We sell science construction kits to toy shops and schools, and the range lacks a solar kit that a child can rebuild after the first afternoon.
We want a solar powered 3-in-1 robot kit, with the walking humanoid as the form on the box.

1. One set of pieces builds three toys: a humanoid that walks, a scorpion that crawls and a tank that rolls.
2. It runs on sunlight alone, with no battery and no switch, and stops in the shade. It must still walk at 60% of full sun.
3. In full sun the humanoid takes at least 40 steps a minute on a smooth, level floor.
4. It stays upright through the whole step, with nobody holding it.
5. The owner can turn the solar panel square to a sun 20 to 50 degrees high. Panel, head and arms stay where they are set while it walks. In the tank the panel can be raised above the body.
6. As a humanoid, with the panel in its lowest place, it fits in 110 mm wide, 95 mm deep and 130 mm high, and weighs no more than 105 g.
7. A child of eight or older builds it with one small screwdriver, without liquid glue or soldering.
8. Pieces that change places between the forms come off by hand at a pull of 10 to 25 N.
9. It is used dry, indoors and outdoors, in air up to 40 °C, and meets EN 71-1.
10. We need 200,000 kits a year.

---

**What one step takes**

I start with the power, because sunlight sets everything else. I take a panel of 30 x 25 mm, rated at 1.2 V and 75 mA in full sun, which is 90 mW. A coreless motor, 4 mm across and 12 mm long, runs at about 12,000 rpm on 30 mA. The two can be wired together directly, so shade is the switch.

The walk has to lift the robot. I plan for a crank throw of 2.6 mm. At the 105 g limit the worst lifting torque is 1.03 N x 2.6 mm = 2.7 mN m. I allow 2 mN m for friction in the legs, an estimate still to be tested, so the cranks need 4.7 mN m.

The motor gives about 0.67 mN m per ampere above an idle current of 8 mA, and I assume that a spur train passes 65%. One stage of 36:8 and three of 42:9 give 4.5 x 4.67³ = 457 to 1. Full sun then gives 0.067 A x 0.67 x 457 x 0.65 = 13 mN m, and 30 mA gives 4.4. The 4.7 mN m takes 32 mA, or 43% of full sun.

Two other trains lose. With one 42:9 stage fewer the ratio is 98, and full sun gives only 2.9 mN m, so the robot stands still. A worm would save gears, but if the train then passes 30%, a step takes 59 mA, or 79% of full sun. The brief asks for 60%.

The motor with its shaft is 16.4 mm long, and the belly is about 14.4 mm wide between its walls. So the motor lies up the body on the mid-plane, and its 8-tooth pinion drives a crown gear. The rest of the train goes back and forth between two 2 mm shafts, 10.15 mm apart. That lets one compound gear serve in two places.

The highest tooth load is at the output gear: 13.3 mN m / 8.4 mm = 1.6 N. On a 1.2 mm face of module 0.4, with a form factor of 0.3, that is 11 MPa, about half of the 20 MPa or so that acetal teeth bear in long running. The loose gears and the output bearings have 0.1 mm of play. With all of it taken up the contact ratio falls to 1.07, so I can't loosen them further.

**Standing on one foot**

A walker without sensors can shift its weight over each foot, or have feet that reach under its middle. Shifting the weight needs another moving mass or a hip that rolls. I choose the feet. A plain sole plate would end 13.7 mm short of the mid-plane, and the robot would fall inward at the first step. So each sole has two bars that run 8.8 mm past the mid-plane, at its front and back. The cranks are half a turn apart, so one foot's bars pass over the other's. The bars are chamfered in case they touch.

Each leg hangs on a link. The link's pin runs in the crank wheel, and a fork below slides on a ring fixed to the body, 16.6 mm from the output axis. The sole lies 49 mm below the crank pin, so it swings 2.6 x (49 - 16.6) / 16.6 = 5 mm each way. A pin at the top of the link moves in a forked rocker and swings the arm about 19 degrees each way, without a gear of its own.

The crank wheels are also the tank's wheels, so they are ribbed and 25.6 mm across. A 10 mm roller in the chest is the third point on the floor. Both wheels have D-shaped sockets, and the shaft's two flats face opposite ways, so a child can't set the legs in step.

**Aiming the panel**

The panel sits in a tray at the end of a folding stalk, with 48.5 mm from first pin to last. A two-stage telescopic mast is too short: from the stalk's root to the top of the chest is about 19 mm, so it would reach less than 38 mm. The tray tilts through 89.5 degrees, and with the stalk folded the panel faces a sun from 58 degrees high down to about 37, where the tray meets the roller. For a lower sun the stalk has to be raised first.

The panel, tray and head weigh most on the stalk's root. I estimate 9 mN m there with the stalk level. The root pins are therefore octagons, 3 mm across flats, gripped by sprung jaws that click every 45 degrees. I estimate that they hold 20 mN m, to be tested. The other joints are meant to hold by friction. The knuckles carry the tray on round pins, and their grip has still to be worked out. At the shoulder a sprung pad presses with 3 N, and friction at both sides of the 6 mm hub gives 2 x 3 N x 0.3 x 3 mm = 5.4 mN m, against about 2 mN m from the arm. So the pad can lose 60% of its force to creep, which needs a test at 40 °C.

The two 0.6 mm leads run inside the hollow stalk, outside its folds, so raising it only slackens them. A 0.5 mm notch in the body nips them before the motor, so a pull doesn't reach the motor's tags.

**Pegs that come off and pegs that stay**

Most pegs that stay in get hexagonal sockets with three ribs that crush on the peg. At the hips and in the soles, which must come off, the flats clear the peg by 0.1 mm and the ribs grip only its last millimetre. I estimate about 20 N to pull one off. Where one peg holds alone, on the tank's flanks and back, the ribs grip 2 mm. A loose hip would let the foot sag, so a tenon between the hip pegs takes the bending, with 0.02 mm of play at each end. All pegs on the body for the other forms are 3.6 mm across.

**Shapes for the mould**

At 200,000 kits a year, injection moulding suits the shells, since pegs, clips and bearings come with them. The 37 different shells, limbs and wheels are ABS: it is stiff, takes a screw thread and bends enough for the clips. Walls are 2 mm on the large shells, 1.5 mm on the tray and 1.2 mm on small pieces. No moulded piece needs slides in its mould. Windows in the body and shins lean 3 degrees, so the steel shuts without scraping. Clips bend on slits. Where I can, one shape serves both sides, turned round.

The gears are acetal with pin gates. The output shaft is cold headed from C10C wire and nickel plated, with a collar and a knurled seat for its gear. The rubber tips are moulded silicone, and the two foam strips under the panel are die cut. I buy the motor and the panel, already soldered to their leads, a 2 x 16 dowel pin to ISO 2338 and four 2 x 8 tapping screws, two of them with washer heads.

**Putting it together**

The pinion goes on the motor, the barrels into the head, and the panel and head into the tray, where two trims hold the head down. Both shafts stand in the left body half while gears, motor and roller go on. Two screws close the body. Then come the crank wheels, stalk, links, arms and legs, and the soles last.

Opening the gearbox again is awkward. The right crank wheel has to be pulled off first, but the guide ring's barbs hold the leg link in front of it. The wheel also covers part of the upper screw. Before release the barbs must get sloped backs that let go above 25 N. The screw can stay where it is, since the wheel has to come off before the body opens anyway.

**Against the brief**

1. Three forms: missed in part. Humanoid and tank have their pegs and sockets. The tank's belly clears the floor by only 0.4 mm, so rolling is to be tested, and the belly made flatter if it drags. The scorpion's claws should lie flat, and I have no turn at the hip for that. The kit must get two angle pieces, used in the scorpion alone, that plug in between link and thigh and lay the leg on its side. Each is pressed together from two mouldings, so neither needs slides; whether the claws then clear body and floor is to be checked.
2. Sun only: no battery or switch. By calculation it walks from 43% of full sun at the mass limit; to be tested, since the friction is an estimate.
3. Steps: 12,000 / 457 = 26 turns a minute, two steps each, so 52. To be tested in the sun.
4. Upright: each foot reaches 8.8 mm past the middle; to be tested walking. The legs also tilt 9 degrees each way, and I must first calculate the balance fore and aft. A heel jaw set too low strikes the floor and trips the robot. So the building instructions show both jaws folded up before it walks.
5. Aim: about 37 to 58 degrees with the stalk folded. A lower sun needs the stalk raised, and walking that way is to be tested. The stalk's 48.5 mm lifts the panel above the tank. Holding while it walks is to be tested. The wrists turn only 34 to 48 degrees with the arms as set.
6. Size and mass: met, about 98 mm wide, 84 mm deep and 112 mm high with the arms as set, and 92.4 g. The scorpion's angle pieces are left off the humanoid.
7. Building: screws, pegs, clips and self-adhesive foam only. Whether a child can press on the gears and wheels is to be tested.
8. Pull: about 20 N estimated at hips and soles; to be tested over many changes, since the ribs are crushed at the first. A leg on the tank is held by one peg, where a hip grips 1 mm on each of two. A tight socket would grip 3 mm of it and need about 20 N x 3 / 2 = 30 N. So its flats clear the peg as at the hips and its ribs are cut back to 2 mm, for about 20 N; to be tested. A sole on the tank's back has a single peg too. With 1 mm gripped it would come off at about 20 N / 2 = 10 N, the least allowed, so the ribs in that hole also grip 2 mm, for about 20 N; to be tested.
9. EN 71-1 and 40 °C: most shells have rounded rims and the leads are held; to be tested.
10. Volume: not shown yet. Injection moulding suits it, but cavities and cycle times have to be set against 200,000 kits. Tooling is not costed.

I haven't yet drawn the scorpion's angle pieces into the model that follows. They hold up its release, since without them the kit misses point 1.

design.py (build123d, millimetres) builds the pieces and their assembly, and ends with product, the parts list, where each made piece names the folder of its shop programs. Its other words: bodies: what moves as one, the first standing still; joins: how the copies of a body hold; joints: a tree, each at 0 in the pose drawn; stops: copies that meet at the end of a range; loops: pins that close a linkage; couples: gears, screws, belts and cables; cables: drawn only; order: each copy with the way it comes from, and how far; show: about six seconds of the product at work; yearly: how many are made in a year; spec: the ratings, loads, sizes and flows of such a product; drives: what moves each axis; balances: it walks, flies, swims or balances. Part 1 of 3:

FILE: design.py
"""Solar powered 3-in-1 robot kit, built as the walking humanoid.

One panel drives one pager motor. Four gear stages turn two crank wheels; each wheel carries a
leg link, whose fork slides on a guide ring and whose top pin swings a shoulder rocker.
Outlines are lists of corners, (u, v) or (u, v, radius): y and z along X, x and z along Y, x and y along Z.
Handed pieces are drawn for the robot's left (+x) and mirrored.
"""

import functools
import math

from build123d import *


# Mouldings and fits
SHELL, TRAY_WALL, WALL = 2.0, 1.5, 1.2  # large shells, the tray, and small pieces and ribs
DRAFT = 1.0
RIB_DRAFT = 0.6
SHUT_OFF = 3  # the lean of a window's edge, along which the mould's halves shut on each other
PLAY = 0.2  # on the diameter of what runs
GAP = 0.15  # between faces that pass each other
PRESS = 0.05  # on the diameter of steel shafts; the output gear's knurl bites deeper
SNUG, CRUSH = 0.04, 0.2  # a peg's socket is so much too small, across its flats and over its ribs (twice the moulding's scatter)
PLUG_PLAY, PLUG_RIB, LONE_RIB = 0.1, 1.0, 2.0  # a socket that is unplugged for the other forms clears its peg, and its ribs grip so much of the peg's length, or more where one peg holds alone
PRELOAD = 0.2  # by which a pin spreads the sprung jaws of a posed joint
BARB, SLIT = 0.3, 1.0  # each lip of a C-clip, and the slit that lets its jaws bend
LEAD_IN, BLEND = 0.3, 0.5
PEG_D, PEG_LENGTH, SOCKET_D = 1.6, 2.0, 3.6  # the pegs that locate or close two halves
FORM_PEG_D, FORM_GRIP = 3.6, 3  # every peg and socket by which legs and soles are plugged on as the scorpion or the tank

# Gear train, about the output axis
MODULE, PRESSURE_ANGLE, BACKLASH, SHIFT = 0.4, 20, 0.05, 0.5
MOTOR_TEETH, CROWN_TEETH, PINION_TEETH, WHEEL_TEETH = 8, 36, 9, 42
GEAR_PLAY = 0.1  # on the diameter of the loose gears and of the output shaft's bearings; with all of it taken up, the contact ratio is still 1.07
CENTRES = MODULE * (PINION_TEETH + WHEEL_TEETH) / 2 - 0.05  # set close, since the load pushes the gears apart in their play
GEAR_LINE = 18  # from the output axis to the idler axis, above +y
SHAFT_D, IDLER_LENGTH, OUTPUT_LENGTH = 2.0, 16, 21.2
SEAT_D, COLLAR_D, COLLAR_T, SHAFT_FLAT = 2.3, 3.2, 0.6, 0.5  # the output gear's seat and shoulder, and the depth of the flat at each end
GEAR_FACE, PINION_FACE, GEAR_HUB_D, THRUST_BOSS_D, GEAR_ROOM_D = 1.2, 2.0, 4.2, 3.8, 18
CROWN_HUB_X, CROWN_BACK_X, CROWN_ROOT_X, CROWN_TIP_X = -4.5, -3.3, -2.15, -1.25
CROWN_INNER_R, CROWN_OUTER_R, CROWN_TOOTH = 7.0, 7.8, 0.52
CROWN_HUB_D, CROWN_GATE_R = 7.2, 3  # the hub is wider than the boss it runs on, and is gated outside that thrust face
SECOND_X, THIRD_X, OUTPUT_X, COLLAR_X = 0.7, 2.4, 4.05, 5.5
BEARING_X = COLLAR_X + COLLAR_T + GAP
MOTOR_D, MOTOR_LENGTH, MOTOR_SHAFT_D, MOTOR_SHAFT_LENGTH, MOTOR_NIP = 4, 12, 0.7, 4.4, 0.08
MOTOR_FACE, MOTOR_PINION_FACE = 10.3, 3.0  # from the idler axis
MOTOR_PINION_AT = MOTOR_FACE - MOTOR_SHAFT_LENGTH  # pressed on against a flat anvil, until it is flush with the shaft's tip
LEAD_D, LEAD_SPACING, LEAD_NOTCH = 0.6, 1.4, (7.2, 27.4)  # where the leads pass through the channel's wall

# Body, about the output axis
BELLY_X, CHEST_X, WAIST_X, CHANNEL_X, CROTCH_X = 9.2, 13.3, 6.3, 6.7, 5.2
BELLY_R, BELT_Z, CHEST_BLEND = 12.3, 3, 1.5
BELLY = [(0, 9.9), (7.5, 9.2, 4), (BELLY_R, 6.3, 2.5), (BELLY_R, BELT_Z + 0.35), (BELLY_R - 0.3, BELT_Z), (BELLY_R, BELT_Z - 0.35), (BELLY_R, -18), (0, -18)]
BELLY_ROOM = [(0, 8.7), (6.4, 8.4, 2), (BELLY_R - SHELL, 5.4, 1.3), (BELLY_R - SHELL, -18), (0, -18)]
BELLY_SIDE = [(-15, 1), (-8.8, -7.2), (-1.5, -16), (10, -16), (10, 13), (-15, 13)]
CROTCH = [(-8, -5.5), (-11, -9, 2), (-4, -18.7, 2), (-1.8, -20, 1), (5, -20), (5, -5.5)]
CARAPACE = [(7, -27, 2), (14.5, -27, 3), (21, -17, 12), (23, -9, 12), (23, 8, 6), (17.5, 16, 1), (4, 16, 1), (0, 6, 1), (0, -18, 1)]
CARAPACE_CROWN = [(0, 0), (7, 1.4), (13, 3.9)]  # x, and how far the outline has drawn in
WAIST = [(-7, 4), (-6.8, 11), (-8.6, 21.4), (10, 21.4), (10, 4)]
BACK = [(5, 9), (5, 28), (19.5, 28), (19.5, 9)]
CHEST = [(-6.6, 15.4, 3), (-12.8, 19.8, 3), (-13.2, 27, 3), (-11.5, 31, 2), (-3.5, 34.3, 3), (8, 36, 3), (18, 37.3, 2), (22, 26.7, 2), (11.7, 15.4, 2)]
CHEEK = [(-11.3, 29), (-9.5, 36.2, 2), (0, 38.8, 3), (4, 34), (4, 29)]
CHANNEL = [(-16, 30.6), (7, 30.6), (11.2, 13.6), (32, 13.6), (32, 48), (-16, 48)]
CHANNEL_EASE, WINDOW_EASE = 0.18, 0.1  # the channel and the roller's window are so much larger at the seam, so their leaning edges clear stalk and roller
CHANNEL_WALL = [(-14, 34), (-5, 34), (-5, 31), (7.3, 31), (11.5, 14), (22, 14), (22, 12.4), (10.2, 12.4), (6, 29.4), (-14, 29.4)]
CHEST_GROOVES = [((4.8, 17), (1.5, 24)), ((10.5, 17.5), (8.5, 26))]
REAR_LUG = [(18, 32.5), (18, 37), (25, 40, 0.8), (27.5, 33.5, 0.8)]
REAR_LUG_WINDOW = [(22, 34.6), (22, 36.8), (24.2, 37.7), (25.3, 34.9)]
WHEEL_RECESS_R = 13.6
GUIDE, GUIDE_BOSS_D, GUIDE_D = (1.8, -16.5), 7, 4.2
RING_SHANK_D, RING_LEDGE_X, RING_HOOK, SNAP_ROOM = 3, 7, 1.6, 0.25  # the guide ring's split shank hooks behind a ledge in the boss, with room to click in
SHOULDER, SHOULDER_BOSS_D, SHOULDER_PIN_D = (0, 30), 7, 4
SIDE_PEG, SIDE_PEG_D, SIDE_PEG_X, CAP_LENGTH = (15.6, -6.3), 4.6, 18, 4.5
CAP_STEM_D, CAP_STEM_LENGTH = 2.2, 4.5  # longer and tighter than the cap's fit in a leg, so the cap stays in the body
TOP_PEG, TOP_PEG_Z = (8.9, 9), 44
DORSAL_PEG_Z, DORSAL_PEG_Y = -15, (20, 26.5)
DIMPLE_D, DIMPLES = 1.2, [(13.4, -12.6), (10.6, -20.4)]
ROLLER, ROLLER_D, ROLLER_WIDTH, AXLE_D = (-9.3, 23.5), 10, 5, 3
ROLLER_WINDOW = [(-16, 15), (-6.8, 15), (-6.8, 28.6), (-16, 28.6)]
ROLLER_WALL = [(-6.2, 14.4), (-3.9, 19.6), (-3.9, 30), (-2.7, 30), (-2.7, 19.3), (-4.2, 14)]
BODY_SCREWS, BODY_PEGS = [(12, -16.5), (-2.6, 12.6)], [(10.9, -23.2), (-2.3, 27)]
BODY_PEG_RIB = 2  # ties each locating post to the nearest wall, and ends in it
SCREW_D, SCREW_LENGTH, SCREW_HEAD_D, WASHER_D, PILOT_D = 2, 8, 3.8, 7, 1.7
SCREW_SEAT_X, SCREW_WELL_D, SCREW_BOSS_D = 2.4, 4.3, 6.3
CRADLE_RIBS, CRADLE_WIDTH, CRADLE_BACK, CRADLE_RIB = (2, 8.5), 6.4, 4.8, 1.0  # behind the motor's face

# Crank wheel, leg link and rocker, at their distance from the mid-plane
WHEEL_D, WHEEL_X, WHEEL_WIDTH, WHEEL_RIBS, WHEEL_RIM = 25.6, 9.6, 3.8, 36, 1.3
WHEEL_SPOKES, SPOKE_PITCH, WHEEL_WINDOW = 5, 45, [(5, -1, 0.5), (9.6, -2.9, 0.8), (9.6, 2.9, 0.8), (5, 1, 0.5)]
THROW, CRANK_PIN_D, CRANK_PIN_LENGTH = 2.6, 2.6, 2.2
WHEEL_HUB_X = 7.9  # the hub reaches into the body's wall, so the shaft ends short of the crank's socket
LINK_X, LINK_T, LINK_PIN_Z, LINK_PIN_D = 13.6, 2.3, 16, 3.6
LINK = [(6, 0, 20), (4.6, 21, 4.3), (-4.6, 21, 4.3), (-6, 0, 20), (-6, -17, 5), (-3.2, -21.5, 0.6), (3.2, -21.5, 0.6), (6, -17, 5)]
LINK_SLOT_Z, RING_D, RING_T, FORK_PLAY = -8.5, 6, 2, 0.1  # on each face of the fork
HIP_SEAT_X, HIP_X, HIP_PEG_D, HIP_PITCH = 18.4, 20.6, 2.4, 4
HIP_TENON_W, HIP_TENON_Z, TENON_PLAY = 3, (-4.2, 1.6), 0.02  # the tenon stands across the row of pegs and takes the leg's sideways bending; its play is at each end
ROCKER_X, ROCKER_T, ROCKER_HUB_D, ROCKER_SLOT_Z = LINK_X + LINK_T + GAP, 2.4, 6.0, -10.5
ROCKER = [(7.2, 6.6, 6.4), (-7.2, 6.6, 6.4), (-5.6, -12, 20), (-3.4, -21, 0.6), (3.4, -21, 0.6), (5.6, -12, 20)]
ROCKER_TAB = [(9.4, 1.8), (14.8, 1.8, 0.6), (14.8, -3.2, 0.6), (9.4, -6.2, 0.6)]

# Shoulder shell, about the shoulder axis
SHELL_X, SHELL_T, DOME_X = 21.2, 2.4, 22.6
SHOULDER_SEAT_X = SHELL_X + SHELL_T + 0.1
DOME, DOME_R, DOME_SIDE_X, DOME_TOP_X = (6.9, 3.7), 10.4, 29.5, 34.2
SPIKE = [(-3, 6.2), (-19, 0.8), (-19.5, 1.4), (-25.8, -2.4, 0.4), (-25.3, -3.6, 0.4), (-7, -3.2), (-4.5, -8, 4), (3.5, -8, 2), (5, 2)]
SPIKE_TIP = [(-18, -3.2), (-18, 0.2), (-24, -2), (-24, -3.2)]
SCREW_POCKET = [(3.6, 3.7, 2.5), (-9, 3.7), (-9, -3.7), (3.6, -3.7, 2.5)]
SPIKE_RIB = [(-2, 5.6), (-18.5, 0.1), (-18.5, -1.1), (-2, 4.2)]
TONGUE_ROOT, TONGUE_TIP, TONGUE_PAD, TONGUE_PRELOAD = (-9, -0.4), (-0.6, -9), 232, 0.15  # two slits free the spike's lobe, whose pad bears on the hub at that angle
STOP_PIN, STOP_PIN_D, STOP_PIN_LENGTH = (4.7, 12.4), 2.4, 1.5

# Upper arm, elbow and forearm
ARM_X, ARM_WIDTH, ARM_T, ARM_PIN_D, ARM_PIN_LENGTH = 32.4, 4.4, 3.6, 3.2, 4
ARM_TOP_Z, ELBOW_Z, ELBOW_PIN_D = 9, -12.5, 3
ELBOW_R, ELBOW_HALF_WIDTH, ELBOW_BLOCK_Y, ELBOW_COVER_Y = 5.3, 4.4, -6, -15
ELBOW_PEG_Y, ELBOW_PEG_D, ELBOW_PRELOAD = -12.4, 2.4, 0.16
ELBOW_SLOT_Y, ELBOW_SLOT_W = (-8.2, -9.2), 1.4
WRIST, WRIST_BAR_D, WRIST_GAP, SPLAY = (-2.2, -21), 2.8, 5.2, 29
FOREARM = [(2.6, 18.3), (6.2, 18.3), (9.6, 10, 12), (11.4, -1.4), (3, -1.4), (3, 8)]
HAND = [(3, -2), (11.6, -2), (11.8, -8, 1.6), (9, -10, 1.6), (3, -8)]
FIST = [(8.4, -7.4), (8.6, -10.4, 1), (3.5, -13, 2), (-2.4, -10, 1), (-1.6, -7.4, 1)]
KNUCKLES = [(0.8, -11.5), (5.8, -11.7)]
FOREARM_HALF, HAND_HALF, FIST_HALF = 3.7, 4.4, 3.9
FOREARM_ROOM = [(4, 16.8), (5.3, 16.8), (8.4, 8.5), (9, 4.5), (4.4, 4.5)]
HAND_ROOM = [(4.4, -7, 0.5), (9.6, -7, 0.5), (9.6, -4.5, 0.5), (4.4, -4.5, 0.5)]
FIST_ROOM = [(6, -8.7), (6, -9.8), (3.5, -11), (-0.4, -9.3), (-0.4, -8.7)]
WRIST_ROOM = [(8.5, -0.3, 0.4), (10, -0.3, 0.4), (9.7, 3.3, 0.4), (8.5, 3.3, 0.4)]  # cores out the web behind the jaws
WRIST_JAW_TIP, WRIST_JAW_ROOT, WRIST_WEB_X, WRIST_JAW_HALF = -1.9, 7.4, 10.6, 2.3
THUMB = [(-1.4, -6.4, 0.4), (3.6, -6.4, 0.4), (3.6, -5, 0.4), (-1.4, -5, 0.4)]
HAND_RIB_X, HAND_RIB = 10.8, [(0, 4.6), (0.5, 4.6), (1.9, 2.6, 2), (1.9, -8.6, 0.6), (0, -8.6)]
TIP_PEG, TIP_PEG_D, TIP_PEG_LENGTH, TIP_D, TIP_LENGTH = (4.4, 18.3), 3.8, 5.5, 6.6, 8.4

# Shin, about the shoe's pivot on the seam of its halves
LEG_X, SHIN_LEAN, ANKLE = 26.2, 13, (-4.8, -42)  # the ankle lies from the hip
SHIN_INNER, SHIN_OUTER, BULGE_X, ANKLE_X, FIN_X = 7.1, 5.6, 9.6, 5.6, 3.9
SHIN_BLEND, BULGE_BLEND = {1: 1.2, -1: 0.8}, 3
SHIN = [(-5.5, 6.6), (-5.5, 35.9, 2), (0, 35.9, 1.6), (0.8, 33.3), (7.3, 33.3, 3), (21.2, 25.6, 2), (21.2, 22, 2), (18.7, 19), (18.7, -7, 1.5), (3.7, -3.6), (3.7, 6.6)]
BULGE_FOOT = [(-4.6, 7.6, 3), (-4.6, 32.4, 4), (7, 32.2, 6), (19, 25.4, 4), (17.4, 11, 5), (7, 4, 5)]
BULGE_TOP = [(-0.4, 8.6, 2.6), (-0.4, 28.6, 3), (6.4, 29, 5), (15, 24.4, 3), (14.2, 11.6, 4), (6.4, 6, 4)]
ANKLE_BLOCK = [(-7, -1.4, 3.4), (-6.4, 6, 3), (-2, 11.4), (8, 11.4), (8, -3)]
FIN = [(16, 11.5), (23.4, 18.3, 1.5), (28.2, 15.7, 1.5), (28.2, 4, 1), (25, -4.4, 2), (20, -7, 1), (16, -6)]
FIN_FOOT = [(16, -8), (16, -1.2), (22.6, 3.4), (29, 3.4), (29, -8)]  # solid round the heel's clip and the low peg
CUFF = [(-5.8, 6.6), (-5.8, 11.5), (1, 11.5), (1, 6.6)]
CUFF_SIDE = [(-0.6, 7), (-0.6, 11.3), (0.9, 11.3), (0.9, 7)]
SHOE_TOOTH_Y, SHOE_TOOTH_HALF, SHOE_STOP_Z = -8.9, 1, 2.2  # the tooth in the toe cap's notch stops the shoe on the notch's floor
KNEE_DENT, KNEE_DENT_X = [(-10, 27), (-4.4, 25.6), (-6.2, 14.2), (-10, 14.2)], 2.3
INNER_SLOTS, INNER_SLOT_W = [((13, 25.4), (1, 20.2)), ((14.2, 18), (1, 12)), ((14, 10.2), (7.5, 7.4))], 3.6
OUTER_SLOTS, OUTER_SLOT_W = [((14.4, 9.6), (8.4, 13)), ((15.4, 14.5), (8.4, 18.4)), ((15.8, 19.6), (8.4, 23.6))], 2.4
SHIN_BOSS, SHIN_BOSS_D = (2.6, 8.4), 6
KNEE_PEGS, KNEE_PEG_D, LOW_PEG = [(1.8, 30.4), (7, 30.2)], 2.2, (20, -2.8)
THIGH_TOP = [(-7.2, -4, 4), (-7.2, 2.2, 1), (6.8, 3.6, 1), (7.4, -1.5, 2), (2.8, -8, 3)]  # about the hip
THIGH_HUB = [(-6.6, -2.4, 1), (-6.6, 2.1, 1), (6.4, 3.4, 1), (6.8, -1.4, 1), (3.2, -5.6, 2), (-2, -6, 2)]
THIGH_KNEE = [(9.6, 27.6, 1.5), (-0.4, 27.8, 1.5), (-0.4, 33.5, 2)]
THIGH_T, THIGH_NOTCH, THIGH_NOTCH_X = 2.5, [(-1.1, 26.8), (-3, 38), (16.2, 38), (13.6, 26.8)], HIP_X - LEG_X - 0.2
HEEL_PIVOT, HEEL_BAR_D, HEEL_MOUTH, STUB_D, STUB_GRIP = (24.2, 0.8), 2.6, -60, 2.6, 0.8
HEEL_SLIT_END = (26, 10)  # frees the fin's back edge as the clip's jaw
HEEL_RAIL = [(-2.2, 2.2, 2), (2.2, 2.2, 2), (2.2, -9), (3, -21, 1), (-4.5, -22.5, 0.6), (-4.5, -20), (-1.4, -18), (-2.2, -9)]
HEEL_PLATE = [(2.6, -19.4), (2.6, -20.9), (-4.2, -22.3), (-4.2, -20.8)]
FLAP_T, FLAP_BAR, FLAP_BAR_D, FLAP_BAR_Y = 2.4, (-8.9, 1), 2.4, (8.2, 14.2)
FLAP_CLIP_X, FLAP_CLIP_HALF = -3.6, 2.3  # the clip stands on the floor of a pocket
FLAP = [(-5.5, -0.5, 1), (-5.5, 33, 4), (6.6, 33, 3), (27.8, 21.3, 1.5), (27.8, -0.5, 1)]
FLAP_SLOTS = [((12.6, 7.1), (0, 10.7)), ((23, 7.8), (17.5, 10.6)), ((22.7, 16), (18.6, 18)), ((4, 16.8), (0, 18.6)), ((4.6, 24.2), (0, 26.3))]
FLAP_RECESS, FLAP_RECESS_W, FLAP_LATCH = ((11.2, 18.6), (14.2, 33)), 7.4, (-2.4, 29.4)

# Shoe, about its pivot, and sole, about its middle on the floor
SHOE_PLAN = [(7.05, 3), (-7.05, 3), (-7.05, -6), (-8, -13.5, 12), (-4.4, -22, 5), (4.4, -22, 5), (8, -13.5, 12), (7.05, -6)]
SHOE_SIDE = [(-23, -6), (-12, -6.9), (-10.8, -2.4), (2.4, -2.4, 2.3), (2.4, 2.4, 2.3), (-3, 2.4, 3), (-11, -1.4, 10), (-23, -3.2)]
TOE_CAP = [(-3.4, 6.3, -20.6), (0.6, 5.2, -17), (3.2, 3.8, -11.6)]  # z, half width and front of each level
TOE_CAP_BACK, TOE_NOTCH, TOE_NOTCH_D = -7.7, (0, -8.3), 2.6
SOLE_AT, SOLE_T, SOLE_BAR_T, SOLE_BAR_Y, SOLE_BAR_W = (8.5, -7.25), 4.3, 2, 17.3, 3.2
SOLE_OUT, SOLE_TIP, SOLE_RAMP, SOLE_BAR_EDGE = 8, -35, (-15, -11), 0.7  # the other foot's tips end 2.4 short of the ramp
SOLE_PLATE = [(SOLE_OUT, -12.8, 1), (SOLE_OUT, 12.8, 1), (-8.6, 12.8, 2), (-12.5, 5.6, 2), (-12.5, -5.6, 2), (-8.6, -12.8, 2)]
SOLE_HOLES = [(-6.6, -TOP_PEG[0]), (-6.6, TOP_PEG[0]), (-9, 0)]  # the pair takes the body's top pegs, the middle one its dorsal peg
SOLE_SLOT_Y, SOLE_SLOT_L, SOLE_SLOT_W = 9.5, 3, 1.4
SOLE_PEG_D, SOLE_PEG_X, SOLE_PEG_LENGTH, SOLE_SEAT_Z = 3, 2.6, 3, 4.6

# Stalk
STALK_ROOT, STALK_PIN_D, STALK_HALF, STALK_T, STALK_END = (16, 18.5), 3, 5, 7, 2.8
LOWER_STALK, KNUCKLE, UPPER_STALK = 22, 9.5, 17  # pin to pin
KNUCKLE_LENGTH, STALK_WINDOW_W = 17, 2.4
LOWER_WINDOW, UPPER_WINDOW = (3.4, 6.4), (3.4, 4.7)  # a window's two centres lie so far behind each pin
LOWER_JAW, ROOT_FLATS = 3.2, 8  # the lower stalk's jaws are thick, and click from flat to flat of the root pins

# Panel tray and trims, about the head's pivot
TRAY_X, TRAY_INNER_X, TRIM_X, TRIM_INNER_X, TRIM_NARROW_X = 19, 12.1, 20.3, 12.4, 15.6
TRAY_CURVE, TRAY_CURVE_R = (17.5, -138.35), 138
TRAY_SIDE = [(-43, -12), (-42.6, -16.1), (-33.9, -21.3), (-21.3, -24.1), (-19.3, -18.4), (-13.4, -9.4), (-3, -9), (0.5, -12.4), (7, -12.4), (7, 2), (-43, 2)]
TRAY_LIP = [(-19, -43), (19, -43), (TRIM_X, -40.5), (19, -33), (-19, -33), (-TRIM_X, -40.5)]
TRAY_LIP_SIDE = [(-43, -12), (-42.6, -16.1), (-33.9, -21.3), (-33.9, -18), (-40.6, -12)]
TRAY_REAR_Y, TRAY_PIVOT = -16.8, (-11.8, -9.5)
TRAY_FORK = [(-17.4, -13.5), (-9.4, -12, 1), (-9.1, -9.5), (-9.4, -7.4, 1.2), (-14.2, -7.4, 1), (-16, -10.4), (-17.4, -10.4)]
PANEL_W, PANEL_L, PANEL_T, PANEL_AT, PANEL_SLOPE, PANEL_FINGERS = 30, 25, 2, (-28.7, -12.4), 13, 10
PANEL_PLAY, LEAD_SILL = 0.3, -12.7  # round the panel, and the floor of the leads' notch
FOAM_W, FOAM_L, FOAM_T, FOAM_R, FOAM_X = 4.5, 17, 1.5, 0.5, 11
TRIM_PEGS, TRIM_PEG_D, TRIM_PEG_LENGTH, TRIM_GRIP = [(15.6, -9.5), (15.6, 4.2)], 3.6, 2.6, 0.07
TRIM_FACET_X = 20.8
TRIM_PLAN = [(TRIM_FACET_X, -40.4), (TRIM_FACET_X, -32), (TRIM_X, -29), (TRIM_X, 8.4), (TRIM_INNER_X, 8.4), (TRIM_INNER_X, -15), (TRIM_NARROW_X, -21.5), (TRIM_NARROW_X, -40.4)]
TRIM_SIDE = [(-41, -11.5), (-33.8, -17.3), (-15.6, -11), (-13.2, -7.6), (6.4, -7.4), (6.4, -11.4), (9, -11.4), (9, 3), (-41, 3)]
HUMP_R, HUMP_X = 2.8, 16.6

# Head, about its pivot; half outlines, left of the mid-plane
HEAD_PIN_D, HEAD_PIN_X, EAR_R, EAR_X = 3, 15, 6.8, 11.9
BACK_EAR_X = TRAY_INNER_X + PRELOAD / 2 + 0.03  # these ears spread the tray's drafted arms, which hold the head as set
HEAD_SEAM = [(8, 11, 2.5), (10.2, 4.5, 4), (10.2, -4, 4), (7, -8.8, 2.5)]
HEAD_TEMPLE = [(7.6, 9.7, 2.5), (9.3, 4, 4), (9, -3.2, 4), (5.9, -8, 2.5)]
HEAD_FACE = [(6.8, 7.4, 2), (7.9, 3, 3), (7.2, -1.8, 3), (4.4, -6.6, 2)]
HEAD_CROWN = [(7.2, 10, 2.5), (9.1, 4, 4), (9.1, -3.5, 4), (6.6, -7.7, 2.5)]
HEAD_NAPE = [(6, 8.2, 2), (7.2, 3.6, 3), (7.2, -2.8, 3), (5.8, -5.8, 2)]
TEMPLE_Y, FACE_Y, BROW_Y, CROWN_Y, NAPE_Y = -5, -9.4, -12.4, 6, 11
BROW_ROOT_Y, BROW_ROOT, BROW_FRONT = -3, [(7.6, 10.1, 2.6), (9.4, 1.8, 1.2)], [(6.9, 6.8, 2), (7.9, 2.2, 1.2)]
BROW_ROOM = [(-5, 3.5), (5, 3.5), (5, 5.2), (-5, 5.2)]
VISOR = [(7, 2.6), (6.7, -1.4, 0.6), (1.4, -2), (0.4, -2.5)]
NOSE = [(1.3, 2.6), (1, -1.5), (0.3, -2.3)]
BRIDGE = [(0.8, 4.4, 0.8), (2.2, 3), (0.4, 1.5)]
CREST, CREST_DEPTH = [(4, 10.4), (2.4, 7.2)], 0.4
MOUTH = [(4.6, -8.6), (4.2, -9.8), (0, -10.8), (-4.2, -9.8), (-4.6, -8.6)]
JAW_ROOT, JAW_FRONT = [(7.2, -4.2, 0.5), (5, -7.6, 2)], [(5.4, -5.2, 0.4), (4.4, -6.8, 0.8)]
CHIN = [(8, -4), (7, -10), (0, -12.8, 9), (-7, -10), (-8, -4)]
MOUTH_Z = (-5.4, -1.5)
HEAD_PEGS = [(6.4, 8.6), (-6.4, 8.6), (6, -6.3), (-6, -6.3)]
BARREL_Z, BARREL_Y, BARREL_FLANGE = 1, -7, 1.2
OUTER_BARREL, INNER_BARREL, BARREL_RAKE = (9.2, 10, 20.5), (5.2, 6, 24), 1.2  # wide, high, long; the outer one's end leans
BARREL_GUIDE_Y, BARREL_NECK, BARREL_PLAY, MUZZLE_D = 6, 2.4, 0.1, 2.6
OUTER_FLANGE, INNER_FLANGE, TRACK_W, PIP_LAND, HEAD_RAIL_X = 0.6, 0.5, 1.2, 0.2, (6.9, 8.5)
OUTER_TONGUE, INNER_TONGUE = (3, 6.2, 0.15), (1.4, 9, 0.2)  # wide, long, and how far each is sprung

# Pose
BODY_LEAN, CRANK = -1.7, 10
STALK_ANGLES, TRAY_TILT, HEAD_NOD = (14, 115, 94), 26, -5
SHOULDER_ANGLE, FOREARM_ANGLE = {1: -37, -1: -11}, {1: -46, -1: -7}
HEEL_ANGLE = {1: 150, -1: 65}  # the right heel stands back, but high enough to clear the floor at every step
SHOE_ANGLE = 2  # up against its stop, the toe level with the sole
AXIS_HEIGHT = 52.2


def polar(radius, angle):
    return radius * math.cos(math.radians(angle)), radius * math.sin(math.radians(angle))


def turned(point, angle, about=(0, 0)):
    """A point of an outline, turned about the origin and then moved to about."""
    c, s = polar(1, angle)
    return (about[0] + point[0] * c - point[1] * s, about[1] + point[0] * s + point[1] * c, *point[2:])


def slope(angle):
    return math.tan(math.radians(angle))


def box(u0, u1, v0, v1, radius=0):
    return [(u0, v0, radius), (u1, v0, radius), (u1, v1, radius), (u0, v1, radius)]


def both_sides(half):
    return [*half, *((-u, *rest) for u, *rest in reversed(half))]


def slot(a, b, width):
    """Outline of a round-ended slot between two centres."""
    length, angle = math.dist(a, b), math.degrees(math.atan2(b[1] - a[1], b[0] - a[0]))
    return [turned(p, angle, a) for p in box(-width / 2, length + width / 2, -width / 2, width / 2, width / 2)]


def across(axis, at):
    """The sketch plane square to an axis."""
    return {"X": Plane.YZ.offset(at), "Y": Plane.XZ.offset(-at), "Z": Plane.XY.offset(at)}[axis]


def contour(outline, inset=0):
    """The face inside an outline, with every side drawn in by inset."""
    spots = [Vector(p[0], p[1]) for p in outline]
    ways = [(b - a).normalized() for a, b in zip(spots, spots[1:] + spots[:1])]
    hand = math.copysign(1, sum(a.cross(b).Z for a, b in zip(spots, spots[1:] + spots[:1])))
    corners = []
    for k, (spot, given) in enumerate(zip(spots, outline)):
        before, after = ways[k - 1], ways[k]
        bend = math.atan2(before.cross(after).Z, before.dot(after))
        inward = Vector(0, 0, hand).cross(before + after) / (1 + before.dot(after))
        radius = max(given[2] - inset * math.copysign(1, bend * hand), 0.2) if given[2:] and given[2] else 0
        corners.append((spot + inward * inset, before, after, bend, radius))
    edges, ends = [], []
    for spot, before, after, bend, radius in corners:
        reach = radius * math.tan(abs(bend) / 2)
        middle = spot + (after - before).normalized() * radius * (1 / math.cos(bend / 2) - 1)
        ends.append((spot - before * reach, middle, spot + after * reach, radius))
    for (first, middle, last, radius), following in zip(ends, ends[1:] + ends[:1]):
        if radius:
            edges.append(Edge.make_three_point_arc(first, middle, last))
        if (following[0] - last).length > 1e-5:
            edges.append(Edge.make_line(last, following[0]))
    return Face(Wire(edges))


def skin(axis, levels, smooth=False, mode=Mode.ADD):
    """Lofts through levels of (place on the axis, outline, inset)."""
    loft([across(axis, at) * contour(outline, inset) for at, outline, inset in levels], ruled=not smooth, mode=mode)


def pad(axis, outline, start, end, draft=0, edge=0, inset=0, mode=Mode.ADD):
    """Extrudes an outline from start to end, narrowing by the draft, with a chamfer of edge round its end."""
    way, taper = math.copysign(1, end - start), abs(end - start) * slope(draft)
    if draft or edge:
        chamfered = [(end - way * edge, outline, inset + taper)] if edge else []
        skin(axis, [(start, outline, inset), *chamfered, (end, outline, inset + taper + edge)], mode=mode)
    else:
        extrude(across(axis, start) * contour(outline, inset), abs(end - start), getattr(Axis, axis).direction * way, mode=mode)


def cushion(axis, levels, radius, ends=(-1,), smooth=False):
    """A loft through levels, with the rims of these ends rounded."""
    with BuildPart() as part:
        skin(axis, levels, smooth)
        way = getattr(Axis, axis)
        flats = [f for f in part.faces().filter_by(way) if any(abs(f.center().dot(way.direction) - levels[k][0]) < 1e-4 for k in ends)]
        fillet([edge for flat in flats for edge in flat.edges()], radius)
    add(part.part)


def soft_pad(axis, outline, start, end, radius, draft=DRAFT):
    """A drafted pad with a rounded rim."""
    cushion(axis, [(start, outline, 0), (end, outline, abs(end - start) * slope(draft))], radius)


def soft_slab(axis, outline, half, radius, draft=DRAFT):
    """A pad that narrows both ways from the mid-plane, with both rims rounded."""
    cushion(axis, [(at, outline, abs(at) * slope(draft)) for at in (-half, 0, half)], radius, (0, -1))


def pocket(axis, outline, start, end, draft=0, edge=0, inset=0):
    pad(axis, outline, start, end, draft, edge, inset, Mode.SUBTRACT)


def slab(axis, outline, low, parting, high, draft=DRAFT, edge=0, mode=Mode.ADD):
    """A pad that narrows both ways from the mould's parting."""
    levels = [(parting, outline, 0)]
    for end in (low, high):
        taper = abs(end - parting) * slope(draft)
        levels += [(end, outline, taper + edge)] + ([(end - math.copysign(edge, end - parting), outline, taper)] if edge else [])
    skin(axis, sorted(levels, key=lambda level: level[0]), mode=mode)


def spin(axis, at, profile, mode=Mode.ADD):
    """Revolves a profile of (radius, place on the axis) about the line through at."""
    plane, way = across(axis, 0), getattr(Axis, axis).direction
    origin = plane.from_local_coords(at)
    revolve(Plane(origin, x_dir=plane.x_dir, z_dir=plane.x_dir.cross(way)) * contour(profile), Axis(origin, way), mode=mode)


def post(axis, at, d, start, end, draft=0, edge=0, mode=Mode.ADD):
    """A round boss or peg, d across at its start, with a lead-in of edge at its end."""
    way, tip = math.copysign(1, end - start), d / 2 - abs(end - start) * slope(draft)
    lead = [(tip, end - way * edge)] if edge else []
    spin(axis, at, [(0, start), (d / 2, start), *lead, (tip - edge, end), (0, end)], mode)


def bore(axis, at, d, start, end, draft=0, edge=0):
    """A cored hole, d across at its start, where edge chamfers its mouth."""
    way, tip = math.copysign(1, end - start), d / 2 - abs(end - start) * slope(draft)
    mouth = [(d / 2 + edge, start), (d / 2, start + way * edge)] if edge else [(d / 2, start)]
    spin(axis, at, [(0, start), *mouth, (tip, end), (0, end)], Mode.SUBTRACT)


def socket(axis, at, peg_d, start, end, snug=SNUG):
    """A hexagonal hole with a lead-in. Its flats steady the peg, a sharp rib on every other flat crushes on it and still grips
    where the hole comes out large, and the corners take what is crushed, so the boss doesn't split."""
    flat, crest = (peg_d - snug) / 2, (peg_d - CRUSH) / 2
    side, foot = flat * slope(30), 1.5 * (flat - crest)
    third = [(flat, -side), (flat, -foot), (crest, 0), (flat, foot), (flat, side)]
    pocket(axis, [turned(p, 120 * k + 30, at) for k in range(3) for p in third], start, end)
    bore(axis, at, 2 * math.hypot(flat, side) + 0.1, start, start + math.copysign(0.4, end - start), 45)


def plug_socket(axis, at, peg_d, peg_length, start, end, rib=PLUG_RIB):
    """A socket whose flats only guide the peg. Its ribs are cut back to grip the peg's tip alone, so a child's hand plugs and unplugs it."""
    flat = (peg_d + PLUG_PLAY) / 2
    socket(axis, at, peg_d, start, end, -PLUG_PLAY)
    pocket(axis, [turned((flat, flat * slope(30)), 60 * k + 30, at) for k in range(6)], start, start + math.copysign(peg_length - rib, end - start))


def flat_eye(axis, at, pin_d, preload, angle, start, end):
    """An eye that is slit toward angle. It is clear of its pin that way and grips by two flats, so the pin can't wedge the slit open."""
    long, half = pin_d / 2 + GAP, (pin_d - preload) / 2
    pocket(axis, [turned(p, angle, at) for p in box(-long, long, -half, half, half - GAP)], start, end)


def clip_notch(axis, at, pin_d, opening, start, end, slit_end, draft=0, flats=False):
    """The eye of a C-clip, tight on its pin, with a mouth that flares toward the angle opening and a slit behind it."""
    lip = pin_d / 2 - BARB
    mouth = [(0, -lip), (0.45 * pin_d, -lip), (2.2 * pin_d, -2 * lip), (2.2 * pin_d, 2 * lip), (0.45 * pin_d, lip), (0, lip)]
    if flats:
        flat_eye(axis, at, pin_d, PRELOAD, opening, start, end)
    else:
        bore(axis, at, pin_d - PRELOAD, start, end)
    length, angle = math.dist(at, slit_end) + SLIT / 2, math.degrees(math.atan2(slit_end[1] - at[1], slit_end[0] - at[0]))
    flare = SLIT / 2 + length * slope(RIB_DRAFT)
    slit = [(0, -flare), (length, -SLIT / 2, 0.45), (length, SLIT / 2, 0.45), (0, flare)]
    pocket(axis, [turned(p, opening, at) for p in mouth], start, end, -draft)
    pocket(axis, [turned(p, angle, at) for p in slit], start, end, -draft)


def right_hand(left):
    with BuildPart() as part:
        add(left)
        mirror(about=Plane.YZ, mode=Mode.REPLACE)
    return part.part


def teeth(count, shift=0, addendum=1):
    """The face of an involute gear, its first tooth along u."""
    pitch = MODULE * count / 2
    base, root, tip = pitch * math.cos(math.radians(PRESSURE_ANGLE)), pitch + MODULE * (shift - 1.25), pitch + MODULE * (shift + addendum)
    thickness = MODULE * (math.pi / 2 + 2 * shift * slope(PRESSURE_ANGLE)) - BACKLASH

    def involute(radius):
        return math.sqrt(max(radius**2 / base**2 - 1, 0)) - math.acos(min(base / radius, 1))

    def flank(radius, tooth, side):
        half = math.degrees(thickness / (2 * pitch) + involute(pitch) - involute(radius))
        return polar(radius, tooth * 360 / count + side * half)

    foot, edges = max(base, root), []
    for k in range(count):
        for side in (-1, 1):
            if root < base:
                edges.append(Edge.make_line(flank(root, k, side), flank(base, k, side)))
            edges.append(Edge.make_three_point_arc(*(flank(r, k, side) for r in (foot, (foot + tip) / 2, tip))))
        edges.append(Edge.make_three_point_arc(flank(tip, k, -1), polar(tip, k * 360 / count), flank(tip, k, 1)))
        edges.append(Edge.make_three_point_arc(flank(root, k, 1), polar(root, (k + 0.5) * 360 / count), flank(root, k + 1, -1)))
    return Face(Wire(edges))


ORIGIN = (0, 0)
IDLER = polar(CENTRES, GEAR_LINE)
MOTOR_LINE = GEAR_LINE + 90
GUIDE_TILT = math.degrees(math.atan2(GUIDE[0], -GUIDE[1]))


# ---------------------------------------------------------------- body
@functools.cache
def body_form(wall=0):
    """The left half of the body as a solid; with a wall, the room inside it."""
    with BuildPart() as belly:
        revolve(Plane.YZ * contour([(-r, *rest) for r, *rest in (BELLY_ROOM if wall else BELLY)]), Axis.Z, 180)
        pad("X", BELLY_SIDE, -1, BELLY_X - wall, DRAFT, inset=wall, mode=Mode.INTERSECT)
    with BuildPart() as part:
        crown = CARAPACE_CROWN[-1][0]
        skin("X", [(x * (1 - wall / crown), CARAPACE, inset + wall * (1 - 0.4 * x / crown)) for x, inset in CARAPACE_CROWN], smooth=True)
        post("X", ORIGIN, 2 * (WHEEL_RECESS_R + wall), BELLY_X - wall, CHEST_X + 1, -DRAFT, mode=Mode.SUBTRACT)
        add(belly.part)
        pad("X", CROTCH, 0, CROTCH_X - wall, 3, edge=1.8 - wall / 2, inset=wall)
        pad("X", WAIST, 0, WAIST_X - wall, 2, edge=0 if wall else 0.9, inset=wall)
        pad("X", BACK, 0, BELLY_X - wall, DRAFT, inset=wall)
        if wall:
            pad("X", CHEST, 0, CHEST_X - wall, DRAFT, inset=wall)
            post("X", ORIGIN, GEAR_ROOM_D, 0, COLLAR_X + GAP, DRAFT, 0.2)
        else:
            soft_pad("X", CHEST, 0, CHEST_X, CHEST_BLEND)
    return part.part


def on_motor(along, aside):
    """A place in the body, measured along the motor's axis from the idler axis."""
    return turned((along, aside), MOTOR_LINE, IDLER)


@functools.cache
def body_half(side):
    """A body half, lying to +x. The left one has the dowels and the screws' pilots, the right one their holes and the screws' seats."""
    idler_boss_x = (THIRD_X + GEAR_FACE + PINION_FACE if side > 0 else -CROWN_HUB_X) + GAP
    with BuildPart() as fittings:
        # shaft bearings
        post("X", ORIGIN, GEAR_HUB_D, BEARING_X, CHEST_X, -DRAFT)
        post("X", ORIGIN, GEAR_HUB_D + 0.6 + 2 * WALL, BEARING_X + GAP, CHEST_X, -DRAFT)
        post("X", IDLER, GEAR_HUB_D, idler_boss_x, CHEST_X, -DRAFT)
        # motor cradle, with a stop at each end of the can
        for along in (-CRADLE_RIB - 0.1, *CRADLE_RIBS, MOTOR_LENGTH + 0.1):
            rib = box(MOTOR_FACE + along, MOTOR_FACE + along + CRADLE_RIB, -CRADLE_BACK, CRADLE_WIDTH / 2)
            pad("X", [on_motor(u, v) for u, v, _ in rib], 1.3 if along > MOTOR_LENGTH else 0, CHEST_X, -DRAFT)
        # screw bosses and locating posts
        for at in BODY_SCREWS:
            post("X", at, SCREW_BOSS_D, 0, CHEST_X, -DRAFT)
        for y, z in BODY_PEGS:
            pad("X", slot((y, z), (y, z + math.copysign(BODY_PEG_RIB, z)), SOCKET_D), 0, CHEST_X, -DRAFT)
        post("X", GUIDE, GUIDE_BOSS_D - 0.4, 0, CHEST_X, -DRAFT)
        post("X", STALK_ROOT, STALK_PIN_D + 2.4, STALK_HALF, CHEST_X, -DRAFT)
        # two walls shut the gear chamber off from the stalk's channel and the roller's window
        pad("X", CHANNEL_WALL, 0, CHEST_X, -DRAFT)
        pad("X", ROLLER_WALL, 0, CHEST_X, -RIB_DRAFT)
        pad("X", slot(ROLLER, (ROLLER_WINDOW[0][0], ROLLER[1]), AXLE_D + 0.8), ROLLER_WIDTH / 2 + GAP, CHEST_X, -DRAFT)
    with BuildPart() as part:
        add(body_form())
        post("X", GUIDE, GUIDE_BOSS_D, 0, LINK_X - FORK_PLAY, DRAFT)
        pad("X", CHEEK, CHANNEL_X, CHANNEL_X + 2)
        # a sole that is plugged on the top pegs seats on this lug
        pad("X", REAR_LUG, BELLY_X, BELLY_X + 2)
        pocket("X", REAR_LUG_WINDOW, BELLY_X, BELLY_X + 2)
        # each half has half of the dorsal peg, which takes a sole as the tank's deck
        with BuildPart():
            post("Y", (0, DORSAL_PEG_Z), FORM_PEG_D, *DORSAL_PEG_Y, edge=LEAD_IN)
            split(bisect_by=Plane.YZ)
        with BuildPart(mode=Mode.SUBTRACT):
            add(body_form(SHELL))
            add(fittings.part, mode=Mode.SUBTRACT)
        # channel for the folded stalk, and the stalk's root pin, whose flats set it every 45 degrees
        pocket("X", CHANNEL, 0, CHANNEL_X, SHUT_OFF, inset=-CHANNEL_EASE)
        post("X", STALK_ROOT, STALK_PIN_D + 1.4, CHANNEL_X + WALL / 2, STALK_HALF + GAP, DRAFT)
        corner = (STALK_PIN_D / 2, STALK_PIN_D / 2 * slope(180 / ROOT_FLATS))
        pad("X", [turned(corner, STALK_ANGLES[0] + k * 360 / ROOT_FLATS, STALK_ROOT) for k in range(ROOT_FLATS)], STALK_HALF + GAP, STALK_HALF - LOWER_JAW - 0.2, edge=0.2)
        # window and axle of the roller
        pocket("X", ROLLER_WINDOW, 0, ROLLER_WIDTH / 2 + GAP, SHUT_OFF, inset=-WINDOW_EASE)
        post("X", ROLLER, AXLE_D, ROLLER_WIDTH / 2 + GAP, 0.1, edge=LEAD_IN)
        # the body screws draw the cradle's ribs shut on the motor's can, and a notch in the channel's wall nips the leads, so a pull doesn't reach the tags
        pocket("X", [turned(p, 0, LEAD_NOTCH) for p in box(-WALL, WALL, 0.05 - LEAD_D / 2, LEAD_D / 2 - 0.05)], 0, (LEAD_SPACING + LEAD_D) / 2 + 0.1)
        with Locations(Location((0, *IDLER), (GEAR_LINE, 0, 0))):
            with Locations((0, 0, MOTOR_FACE)):
                Cylinder((MOTOR_D - MOTOR_NIP) / 2, MOTOR_LENGTH, align=(Align.CENTER, Align.CENTER, Align.MIN), mode=Mode.SUBTRACT)
                Cylinder(MOTOR_SHAFT_D, 3 * CRADLE_RIB, mode=Mode.SUBTRACT)
        # the second gear's thrust boss reaches past the seam
        if side < 0:
            post("X", ORIGIN, THRUST_BOSS_D, GAP - SECOND_X, BEARING_X, -RIB_DRAFT)
            bore("X", ORIGIN, SHAFT_D + 2 * PLAY, GAP - SECOND_X, BEARING_X, RIB_DRAFT, 0.2)
        # shaft holes; at 26 rpm and 0.4 MPa the steel runs straight in the ABS
        bore("X", ORIGIN, GEAR_HUB_D + 0.6, WHEEL_X, WHEEL_HUB_X - PLAY, DRAFT)
        bore("X", ORIGIN, SHAFT_D + GEAR_PLAY, BEARING_X, WHEEL_X, edge=0.2 if side > 0 else 0)
        socket("X", IDLER, SHAFT_D, idler_boss_x, IDLER_LENGTH / 2 + 0.2)
        # hole and ledge for the guide ring's shank
        bore("X", GUIDE, GUIDE_D + 0.2, 0, RING_LEDGE_X, RIB_DRAFT)
        bore("X", GUIDE, RING_SHANK_D + PLAY, LINK_X - FORK_PLAY, RING_LEDGE_X, RIB_DRAFT, LEAD_IN)
        # shoulder boss; its pin is longer than rocker and shell, so the screw leaves them free
        post("X", SHOULDER, SHOULDER_BOSS_D, CHEST_X - WALL, ROCKER_X - GAP, DRAFT)
        post("X", SHOULDER, SHOULDER_PIN_D + 0.1, ROCKER_X - GAP, SHOULDER_SEAT_X, RIB_DRAFT)
        bore("X", SHOULDER, PILOT_D, SHOULDER_SEAT_X, CHEST_X + 1, 0.8, 0.2)
        # the side peg's cap takes a leg as the tank's flank; the top pegs take a sole as the tail's rest in the scorpion and the tank
        post("X", SIDE_PEG, SIDE_PEG_D, CARAPACE_CROWN[-1][0] - WALL, SIDE_PEG_X, DRAFT)
        socket("X", SIDE_PEG, CAP_STEM_D - SNUG, SIDE_PEG_X, SIDE_PEG_X - CAP_STEM_LENGTH - 0.3)
        post("Z", TOP_PEG, FORM_PEG_D, CHEST[5][1] - 0.6, TOP_PEG_Z, edge=LEAD_IN)
        for a, b in CHEST_GROOVES:
            pocket("X", slot(a, b, 1.6), CHEST_X + 1, CHEST_X - 0.3)
        for at in DIMPLES:
            bore("X", at, DIMPLE_D, CHEST_X, CARAPACE_CROWN[-1][0] - 0.8)
        for at in BODY_SCREWS:
            bore("X", at, SCREW_WELL_D, SCREW_LENGTH - SCREW_SEAT_X + 0.4 if side > 0 else SCREW_SEAT_X, CHEST_X + 1, -DRAFT)
            bore("X", at, PILOT_D if side > 0 else SCREW_D + 2 * PLAY, 0, CHEST_X, 0.8, 0.2)
        for at in BODY_PEGS:
            if side > 0:
                post("X", at, PEG_D, 0, -PEG_LENGTH, edge=LEAD_IN)
            else:
                bore("X", at, PEG_D + PLAY, 0, PEG_LENGTH + 0.6, edge=0.2)
    return part.part


def make_left_body():
    return body_half(1)


def make_right_body():
    return right_hand(body_half(-1))


def make_roller():
    with BuildPart() as part:
        half, r = ROLLER_WIDTH / 2, ROLLER_D / 2
        eye, rim, web = (AXLE_D + PLAY) / 2, r - WALL, WALL / 2
        spin("X", ORIGIN, [(eye, -half), (r, -half, 0.6), (r, half, 0.6), (eye, half)])
        for side in (1, -1):
            spin("X", ORIGIN, [(eye + 1, side * half), (rim, side * half), (rim, side * 2 * web), (eye + 1, side * 2 * web)], Mode.SUBTRACT)
    return part.part


def make_peg_cap():
    with BuildPart() as part:
        post("X", ORIGIN, FORM_PEG_D, 0, CAP_LENGTH, edge=LEAD_IN)
        post("X", ORIGIN, CAP_STEM_D, 0, -CAP_STEM_LENGTH, edge=LEAD_IN)
        bore("X", ORIGIN, FORM_PEG_D - 2, CAP_LENGTH, WALL, DRAFT)
    return part.part


# ---------------------------------------------------------------- drive
def make_motor():
    """Coreless can, 4 x 12, its shaft toward -z, with two lead tags on the end cap; the winding is left out"""
    with BuildPart() as part:
        post("Z", ORIGIN, MOTOR_D, MOTOR_LENGTH, 0, edge=0.2)
        bore("Z", ORIGIN, MOTOR_SHAFT_D + 0.04, 0, MOTOR_LENGTH - 2)
        for side in (1, -1):
            post("Z", (side * LEAD_SPACING / 2, 0), LEAD_D, MOTOR_LENGTH, MOTOR_LENGTH + 0.6)
    return part.part


def make_motor_shaft():
    with BuildPart() as part:
        post("Z", ORIGIN, MOTOR_SHAFT_D, MOTOR_LENGTH - 2.05, -MOTOR_SHAFT_LENGTH, edge=0.1)
    return part.part


def make_motor_pinion():
    with BuildPart() as part:
        extrude(teeth(MOTOR_TEETH, addendum=0.9), MOTOR_PINION_FACE, (0, 0, 1))
        bore("Z", ORIGIN, MOTOR_SHAFT_D - PRESS, MOTOR_PINION_FACE, 0, edge=0.15)
    return part.part


def pinion_face():
    return teeth(PINION_TEETH, SHIFT, addendum=0.85)

def make_crown_gear():
    """Face teeth for the motor's pinion, round a long pinion of its own."""
    pitch_x, neck = -MODULE * MOTOR_TEETH / 2, SECOND_X - 4 * GAP  # the neck stays clear of the second gear's teeth, however both float
    with BuildPart() as tooth:
        flanks = []
        for radius in (CROWN_INNER_R, CROWN_OUTER_R):
            lean = math.tan(math.acos(MODULE * CROWN_TEETH / 2 * math.cos(math.radians(PRESSURE_ANGLE)) / radius))
            half = [(x, CROWN_TOOTH / 2 - (x - pitch_x) * lean * 0.9) for x in (CROWN_ROOT_X, CROWN_TIP_X)]
            flanks.append((radius, half + [(x, -w) for x, w in reversed(half)], 0))
        skin("Y", flanks)
    with BuildPart() as part:
        post("X", ORIGIN, 2 * CROWN_OUTER_R + 0.2, CROWN_BACK_X, CROWN_ROOT_X)
        post("X", ORIGIN, CROWN_HUB_D, CROWN_BACK_X, CROWN_HUB_X)
        post("X", ORIGIN, GEAR_HUB_D + 1, CROWN_ROOT_X, neck)
        extrude(across("X", neck) * pinion_face(), THIRD_X - GAP - neck, (1, 0, 0))
        # a gap between two face teeth lies 90 degrees behind a gap of the pinion
        with Locations(*(Rot(-90 - 180 / PINION_TEETH + (k + 0.5) * 360 / CROWN_TEETH, 0, 0) for k in range(CROWN_TEETH))):
            add(tooth.part)
        bore("X", ORIGIN, SHAFT_D + GEAR_PLAY, CROWN_HUB_X, THIRD_X, edge=0.2)
    return part.part


def make_compound_gear():
    with BuildPart() as part:
        extrude(across("X", 0) * teeth(WHEEL_TEETH, -SHIFT), GEAR_FACE, (1, 0, 0))
        extrude(across("X", GEAR_FACE) * pinion_face(), PINION_FACE, (1, 0, 0))
        bore("X", ORIGIN, SHAFT_D + GEAR_PLAY, 0, GEAR_FACE + PINION_FACE, edge=0.2)
    return part.part


def make_output_gear():
    """Its bore passes freely over the shaft, and is pressed on the knurled seat up to the collar."""
    with BuildPart() as part:
        extrude(across("X", OUTPUT_X) * teeth(WHEEL_TEETH, -SHIFT), GEAR_FACE, (1, 0, 0))
        post("X", ORIGIN, GEAR_HUB_D, OUTPUT_X + GEAR_FACE, COLLAR_X, DRAFT)
        bore("X", ORIGIN, SEAT_D - PRESS, COLLAR_X, OUTPUT_X, edge=0.15)
    return part.part


def output_profile():
    """Half section of the output shaft, along z about its middle."""
    r, end = SHAFT_D / 2, OUTPUT_LENGTH / 2
    seat = [(r, OUTPUT_X), (SEAT_D / 2, OUTPUT_X + 0.2), (SEAT_D / 2, COLLAR_X)]
    collar = [(COLLAR_D / 2, COLLAR_X), (COLLAR_D / 2, COLLAR_X + COLLAR_T), (r, COLLAR_X + COLLAR_T)]
    return [(0, -end), (r - LEAD_IN, -end), (r, LEAD_IN - end), *seat, *collar, (r, end - LEAD_IN), (r - LEAD_IN, end), (0, end)]


def make_output_shaft():
    """The flats at its ends face opposite ways, so the cranks go on only half a turn apart. The seat's knurl is drawn plain"""
    with BuildPart() as part:
        spin("Z", ORIGIN, output_profile())
        for side in (1, -1):
            pocket("Z", box(-SHAFT_D, SHAFT_D, side * (SHAFT_D / 2 - SHAFT_FLAT), side * SHAFT_D), side * WHEEL_HUB_X, side * OUTPUT_LENGTH)
    return part.part


def make_idler_shaft():
    """Dowel pin ISO 2338, 2 x 16."""
    with BuildPart() as part:
        Cylinder(SHAFT_D / 2, IDLER_LENGTH, align=(Align.CENTER, Align.CENTER, Align.MIN))
        chamfer(part.edges().filter_by(GeomType.CIRCLE), 0.2)
    return part.part


def make_crank_wheel():
    """Ribbed wheel with a D-shaped socket in its hub, in which the shaft bottoms, and the crank's socket outside. Flat and crank both lie toward +y."""
    inner, outer, r = WHEEL_X, WHEEL_X + WHEEL_WIDTH, WHEEL_D / 2
    web = inner + SHELL
    with BuildPart() as part:
        post("X", ORIGIN, WHEEL_D - 0.4, inner, outer, DRAFT, LEAD_IN)
        with BuildPart() as rib:
            pad("X", box(r - 1, r, -0.65, 0.65), inner, outer - 0.5, DRAFT)
        with Locations(*(Rot(k * 360 / WHEEL_RIBS, 0, 0) for k in range(1, WHEEL_RIBS))):
            add(rib.part)
        with BuildPart(mode=Mode.SUBTRACT):
            post("X", ORIGIN, 2 * (r - WHEEL_RIM - 0.2), outer, web, DRAFT)
            bore("X", ORIGIN, GEAR_HUB_D + 0.4, web, outer, DRAFT)
            bore("X", (THROW, 0), CRANK_PIN_D + PLAY + 2 * WALL, web, outer, DRAFT)
            for k in range(WHEEL_SPOKES):
                pocket("X", [turned(p, 90 + k * SPOKE_PITCH) for p in box(0, r, -WALL / 2, WALL / 2)], web, outer - 0.6)
        for k in range(WHEEL_SPOKES - 1):
            pocket("X", [turned(p, 90 + (k + 0.5) * SPOKE_PITCH) for p in WHEEL_WINDOW], inner, web)
        post("X", ORIGIN, GEAR_HUB_D, inner, WHEEL_HUB_X, DRAFT, 0.2)
        with BuildPart(mode=Mode.SUBTRACT):
            post("X", ORIGIN, SHAFT_D - PRESS, WHEEL_HUB_X, OUTPUT_LENGTH / 2)
            pocket("X", box(SHAFT_D / 2 - SHAFT_FLAT, SHAFT_D, -SHAFT_D, SHAFT_D), WHEEL_HUB_X, OUTPUT_LENGTH / 2)
        bore("X", ORIGIN, SHAFT_D + 2 * LEAD_IN, WHEEL_HUB_X, WHEEL_HUB_X + 0.4, 55)
        bore("X", (THROW, 0), CRANK_PIN_D + PLAY, outer, LINK_X - CRANK_PIN_LENGTH - 0.2, edge=0.2)
    return part.part


def make_leg_link():
    """About its crank pin: the fork below, the rocker's pin above, the hip outside."""
    outer = LINK_X + LINK_T
    with BuildPart() as part:
        soft_pad("X", LINK, LINK_X, outer, BLEND)
        pocket("X", slot((0, LINK_SLOT_Z), (0, -30), GUIDE_D + PLAY), LINK_X, outer)
        pocket("X", slot((0, LINK_SLOT_Z), (0, -30), RING_D + 0.6), outer, LINK_X + LINK_T / 2)
        post("X", ORIGIN, CRANK_PIN_D, LINK_X, LINK_X - CRANK_PIN_LENGTH, edge=LEAD_IN)
        post("X", (0, LINK_PIN_Z), LINK_PIN_D, outer, ROCKER_X + ROCKER_T, edge=LEAD_IN)
        bore("X", (0, LINK_PIN_Z), LINK_PIN_D - 2, LINK_X, outer + 1, DRAFT)
        # the thigh goes on a tenon and two pegs, until its hub stands on their shoulders
        tenon = box(-HIP_TENON_W / 2, HIP_TENON_W / 2, *HIP_TENON_Z, 1)
        pad("X", box(-HIP_PITCH, HIP_PITCH, -0.7, 0.7), outer, HIP_SEAT_X, DRAFT)
        pad("X", box(-HIP_TENON_W / 2 - 0.2, HIP_TENON_W / 2 + 0.2, HIP_TENON_Z[0] - 0.8, HIP_TENON_Z[1] + 1.2, 1), outer, HIP_SEAT_X, DRAFT)
        pad("X", tenon, HIP_SEAT_X, HIP_X + THIGH_T, RIB_DRAFT, LEAD_IN)
        for side in (1, -1):
            post("X", (side * HIP_PITCH, 0), HIP_PEG_D + 0.4, outer, HIP_SEAT_X, DRAFT)
            post("X", (side * HIP_PITCH, 0), HIP_PEG_D, HIP_SEAT_X, HIP_X + THIGH_T, edge=LEAD_IN)
    return part.part


def make_guide_ring():
    """The fork slides on its neck and under its flange. Its split shank snaps into the body, so pulling a leg off doesn't draw it."""
    face, flange, r = LINK_X - FORK_PLAY, LINK_X + LINK_T / 2 + FORK_PLAY, RING_SHANK_D / 2
    ledge = RING_LEDGE_X - SNAP_ROOM
    tip = ledge - RING_HOOK
    hook = [(ledge, r - 0.6), (ledge, r + BARB + 0.05), (ledge - 0.3, r + BARB + 0.05), (tip, r - 0.3), (tip, r - 0.6)]
    with BuildPart() as part:
        post("X", ORIGIN, RING_D, flange, flange + RING_T, edge=LEAD_IN)
        post("X", ORIGIN, GUIDE_D, face, flange)
        post("X", ORIGIN, RING_SHANK_D, face, tip, edge=LEAD_IN)
        for side in (1, -1):
            pad("Z", [(x, side * y) for x, y in hook], -0.5, 0.5)
        pocket("Z", slot((tip - 1, 0), (face - SLIT / 2 - 0.1, 0), SLIT), -RING_SHANK_D, RING_SHANK_D)
    return part.part


# ---------------------------------------------------------------- arms
@functools.cache
def make_left_rocker():
    outer = ROCKER_X + ROCKER_T
    with BuildPart() as part:
        soft_pad("X", ROCKER, ROCKER_X, outer, BLEND)
        pocket("X", slot((0, ROCKER_SLOT_Z), (0, -30), LINK_PIN_D + PLAY), ROCKER_X, outer)
        # the tab stops the shoulder's pin
        pad("X", box(5, ROCKER_TAB[0][0] + 1, -3.6, 1.6), ROCKER_X, outer)
        pad("X", ROCKER_TAB, ROCKER_X, DOME_X - GAP, DRAFT)
        pocket("X", ROCKER_TAB, ROCKER_X, DOME_X - GAP - 1.5, DRAFT, inset=WALL)
        post("X", ORIGIN, ROCKER_HUB_D + 2, outer, SHELL_X - 0.05, DRAFT)
        post("X", ORIGIN, ROCKER_HUB_D, outer, SHELL_X + SHELL_T, edge=0.2)
        bore("X", ORIGIN, SHOULDER_PIN_D + PLAY + 0.1, ROCKER_X, SHOULDER_SEAT_X, RIB_DRAFT, 0.2)
    return part.part


def make_right_rocker():
    return right_hand(make_left_rocker())
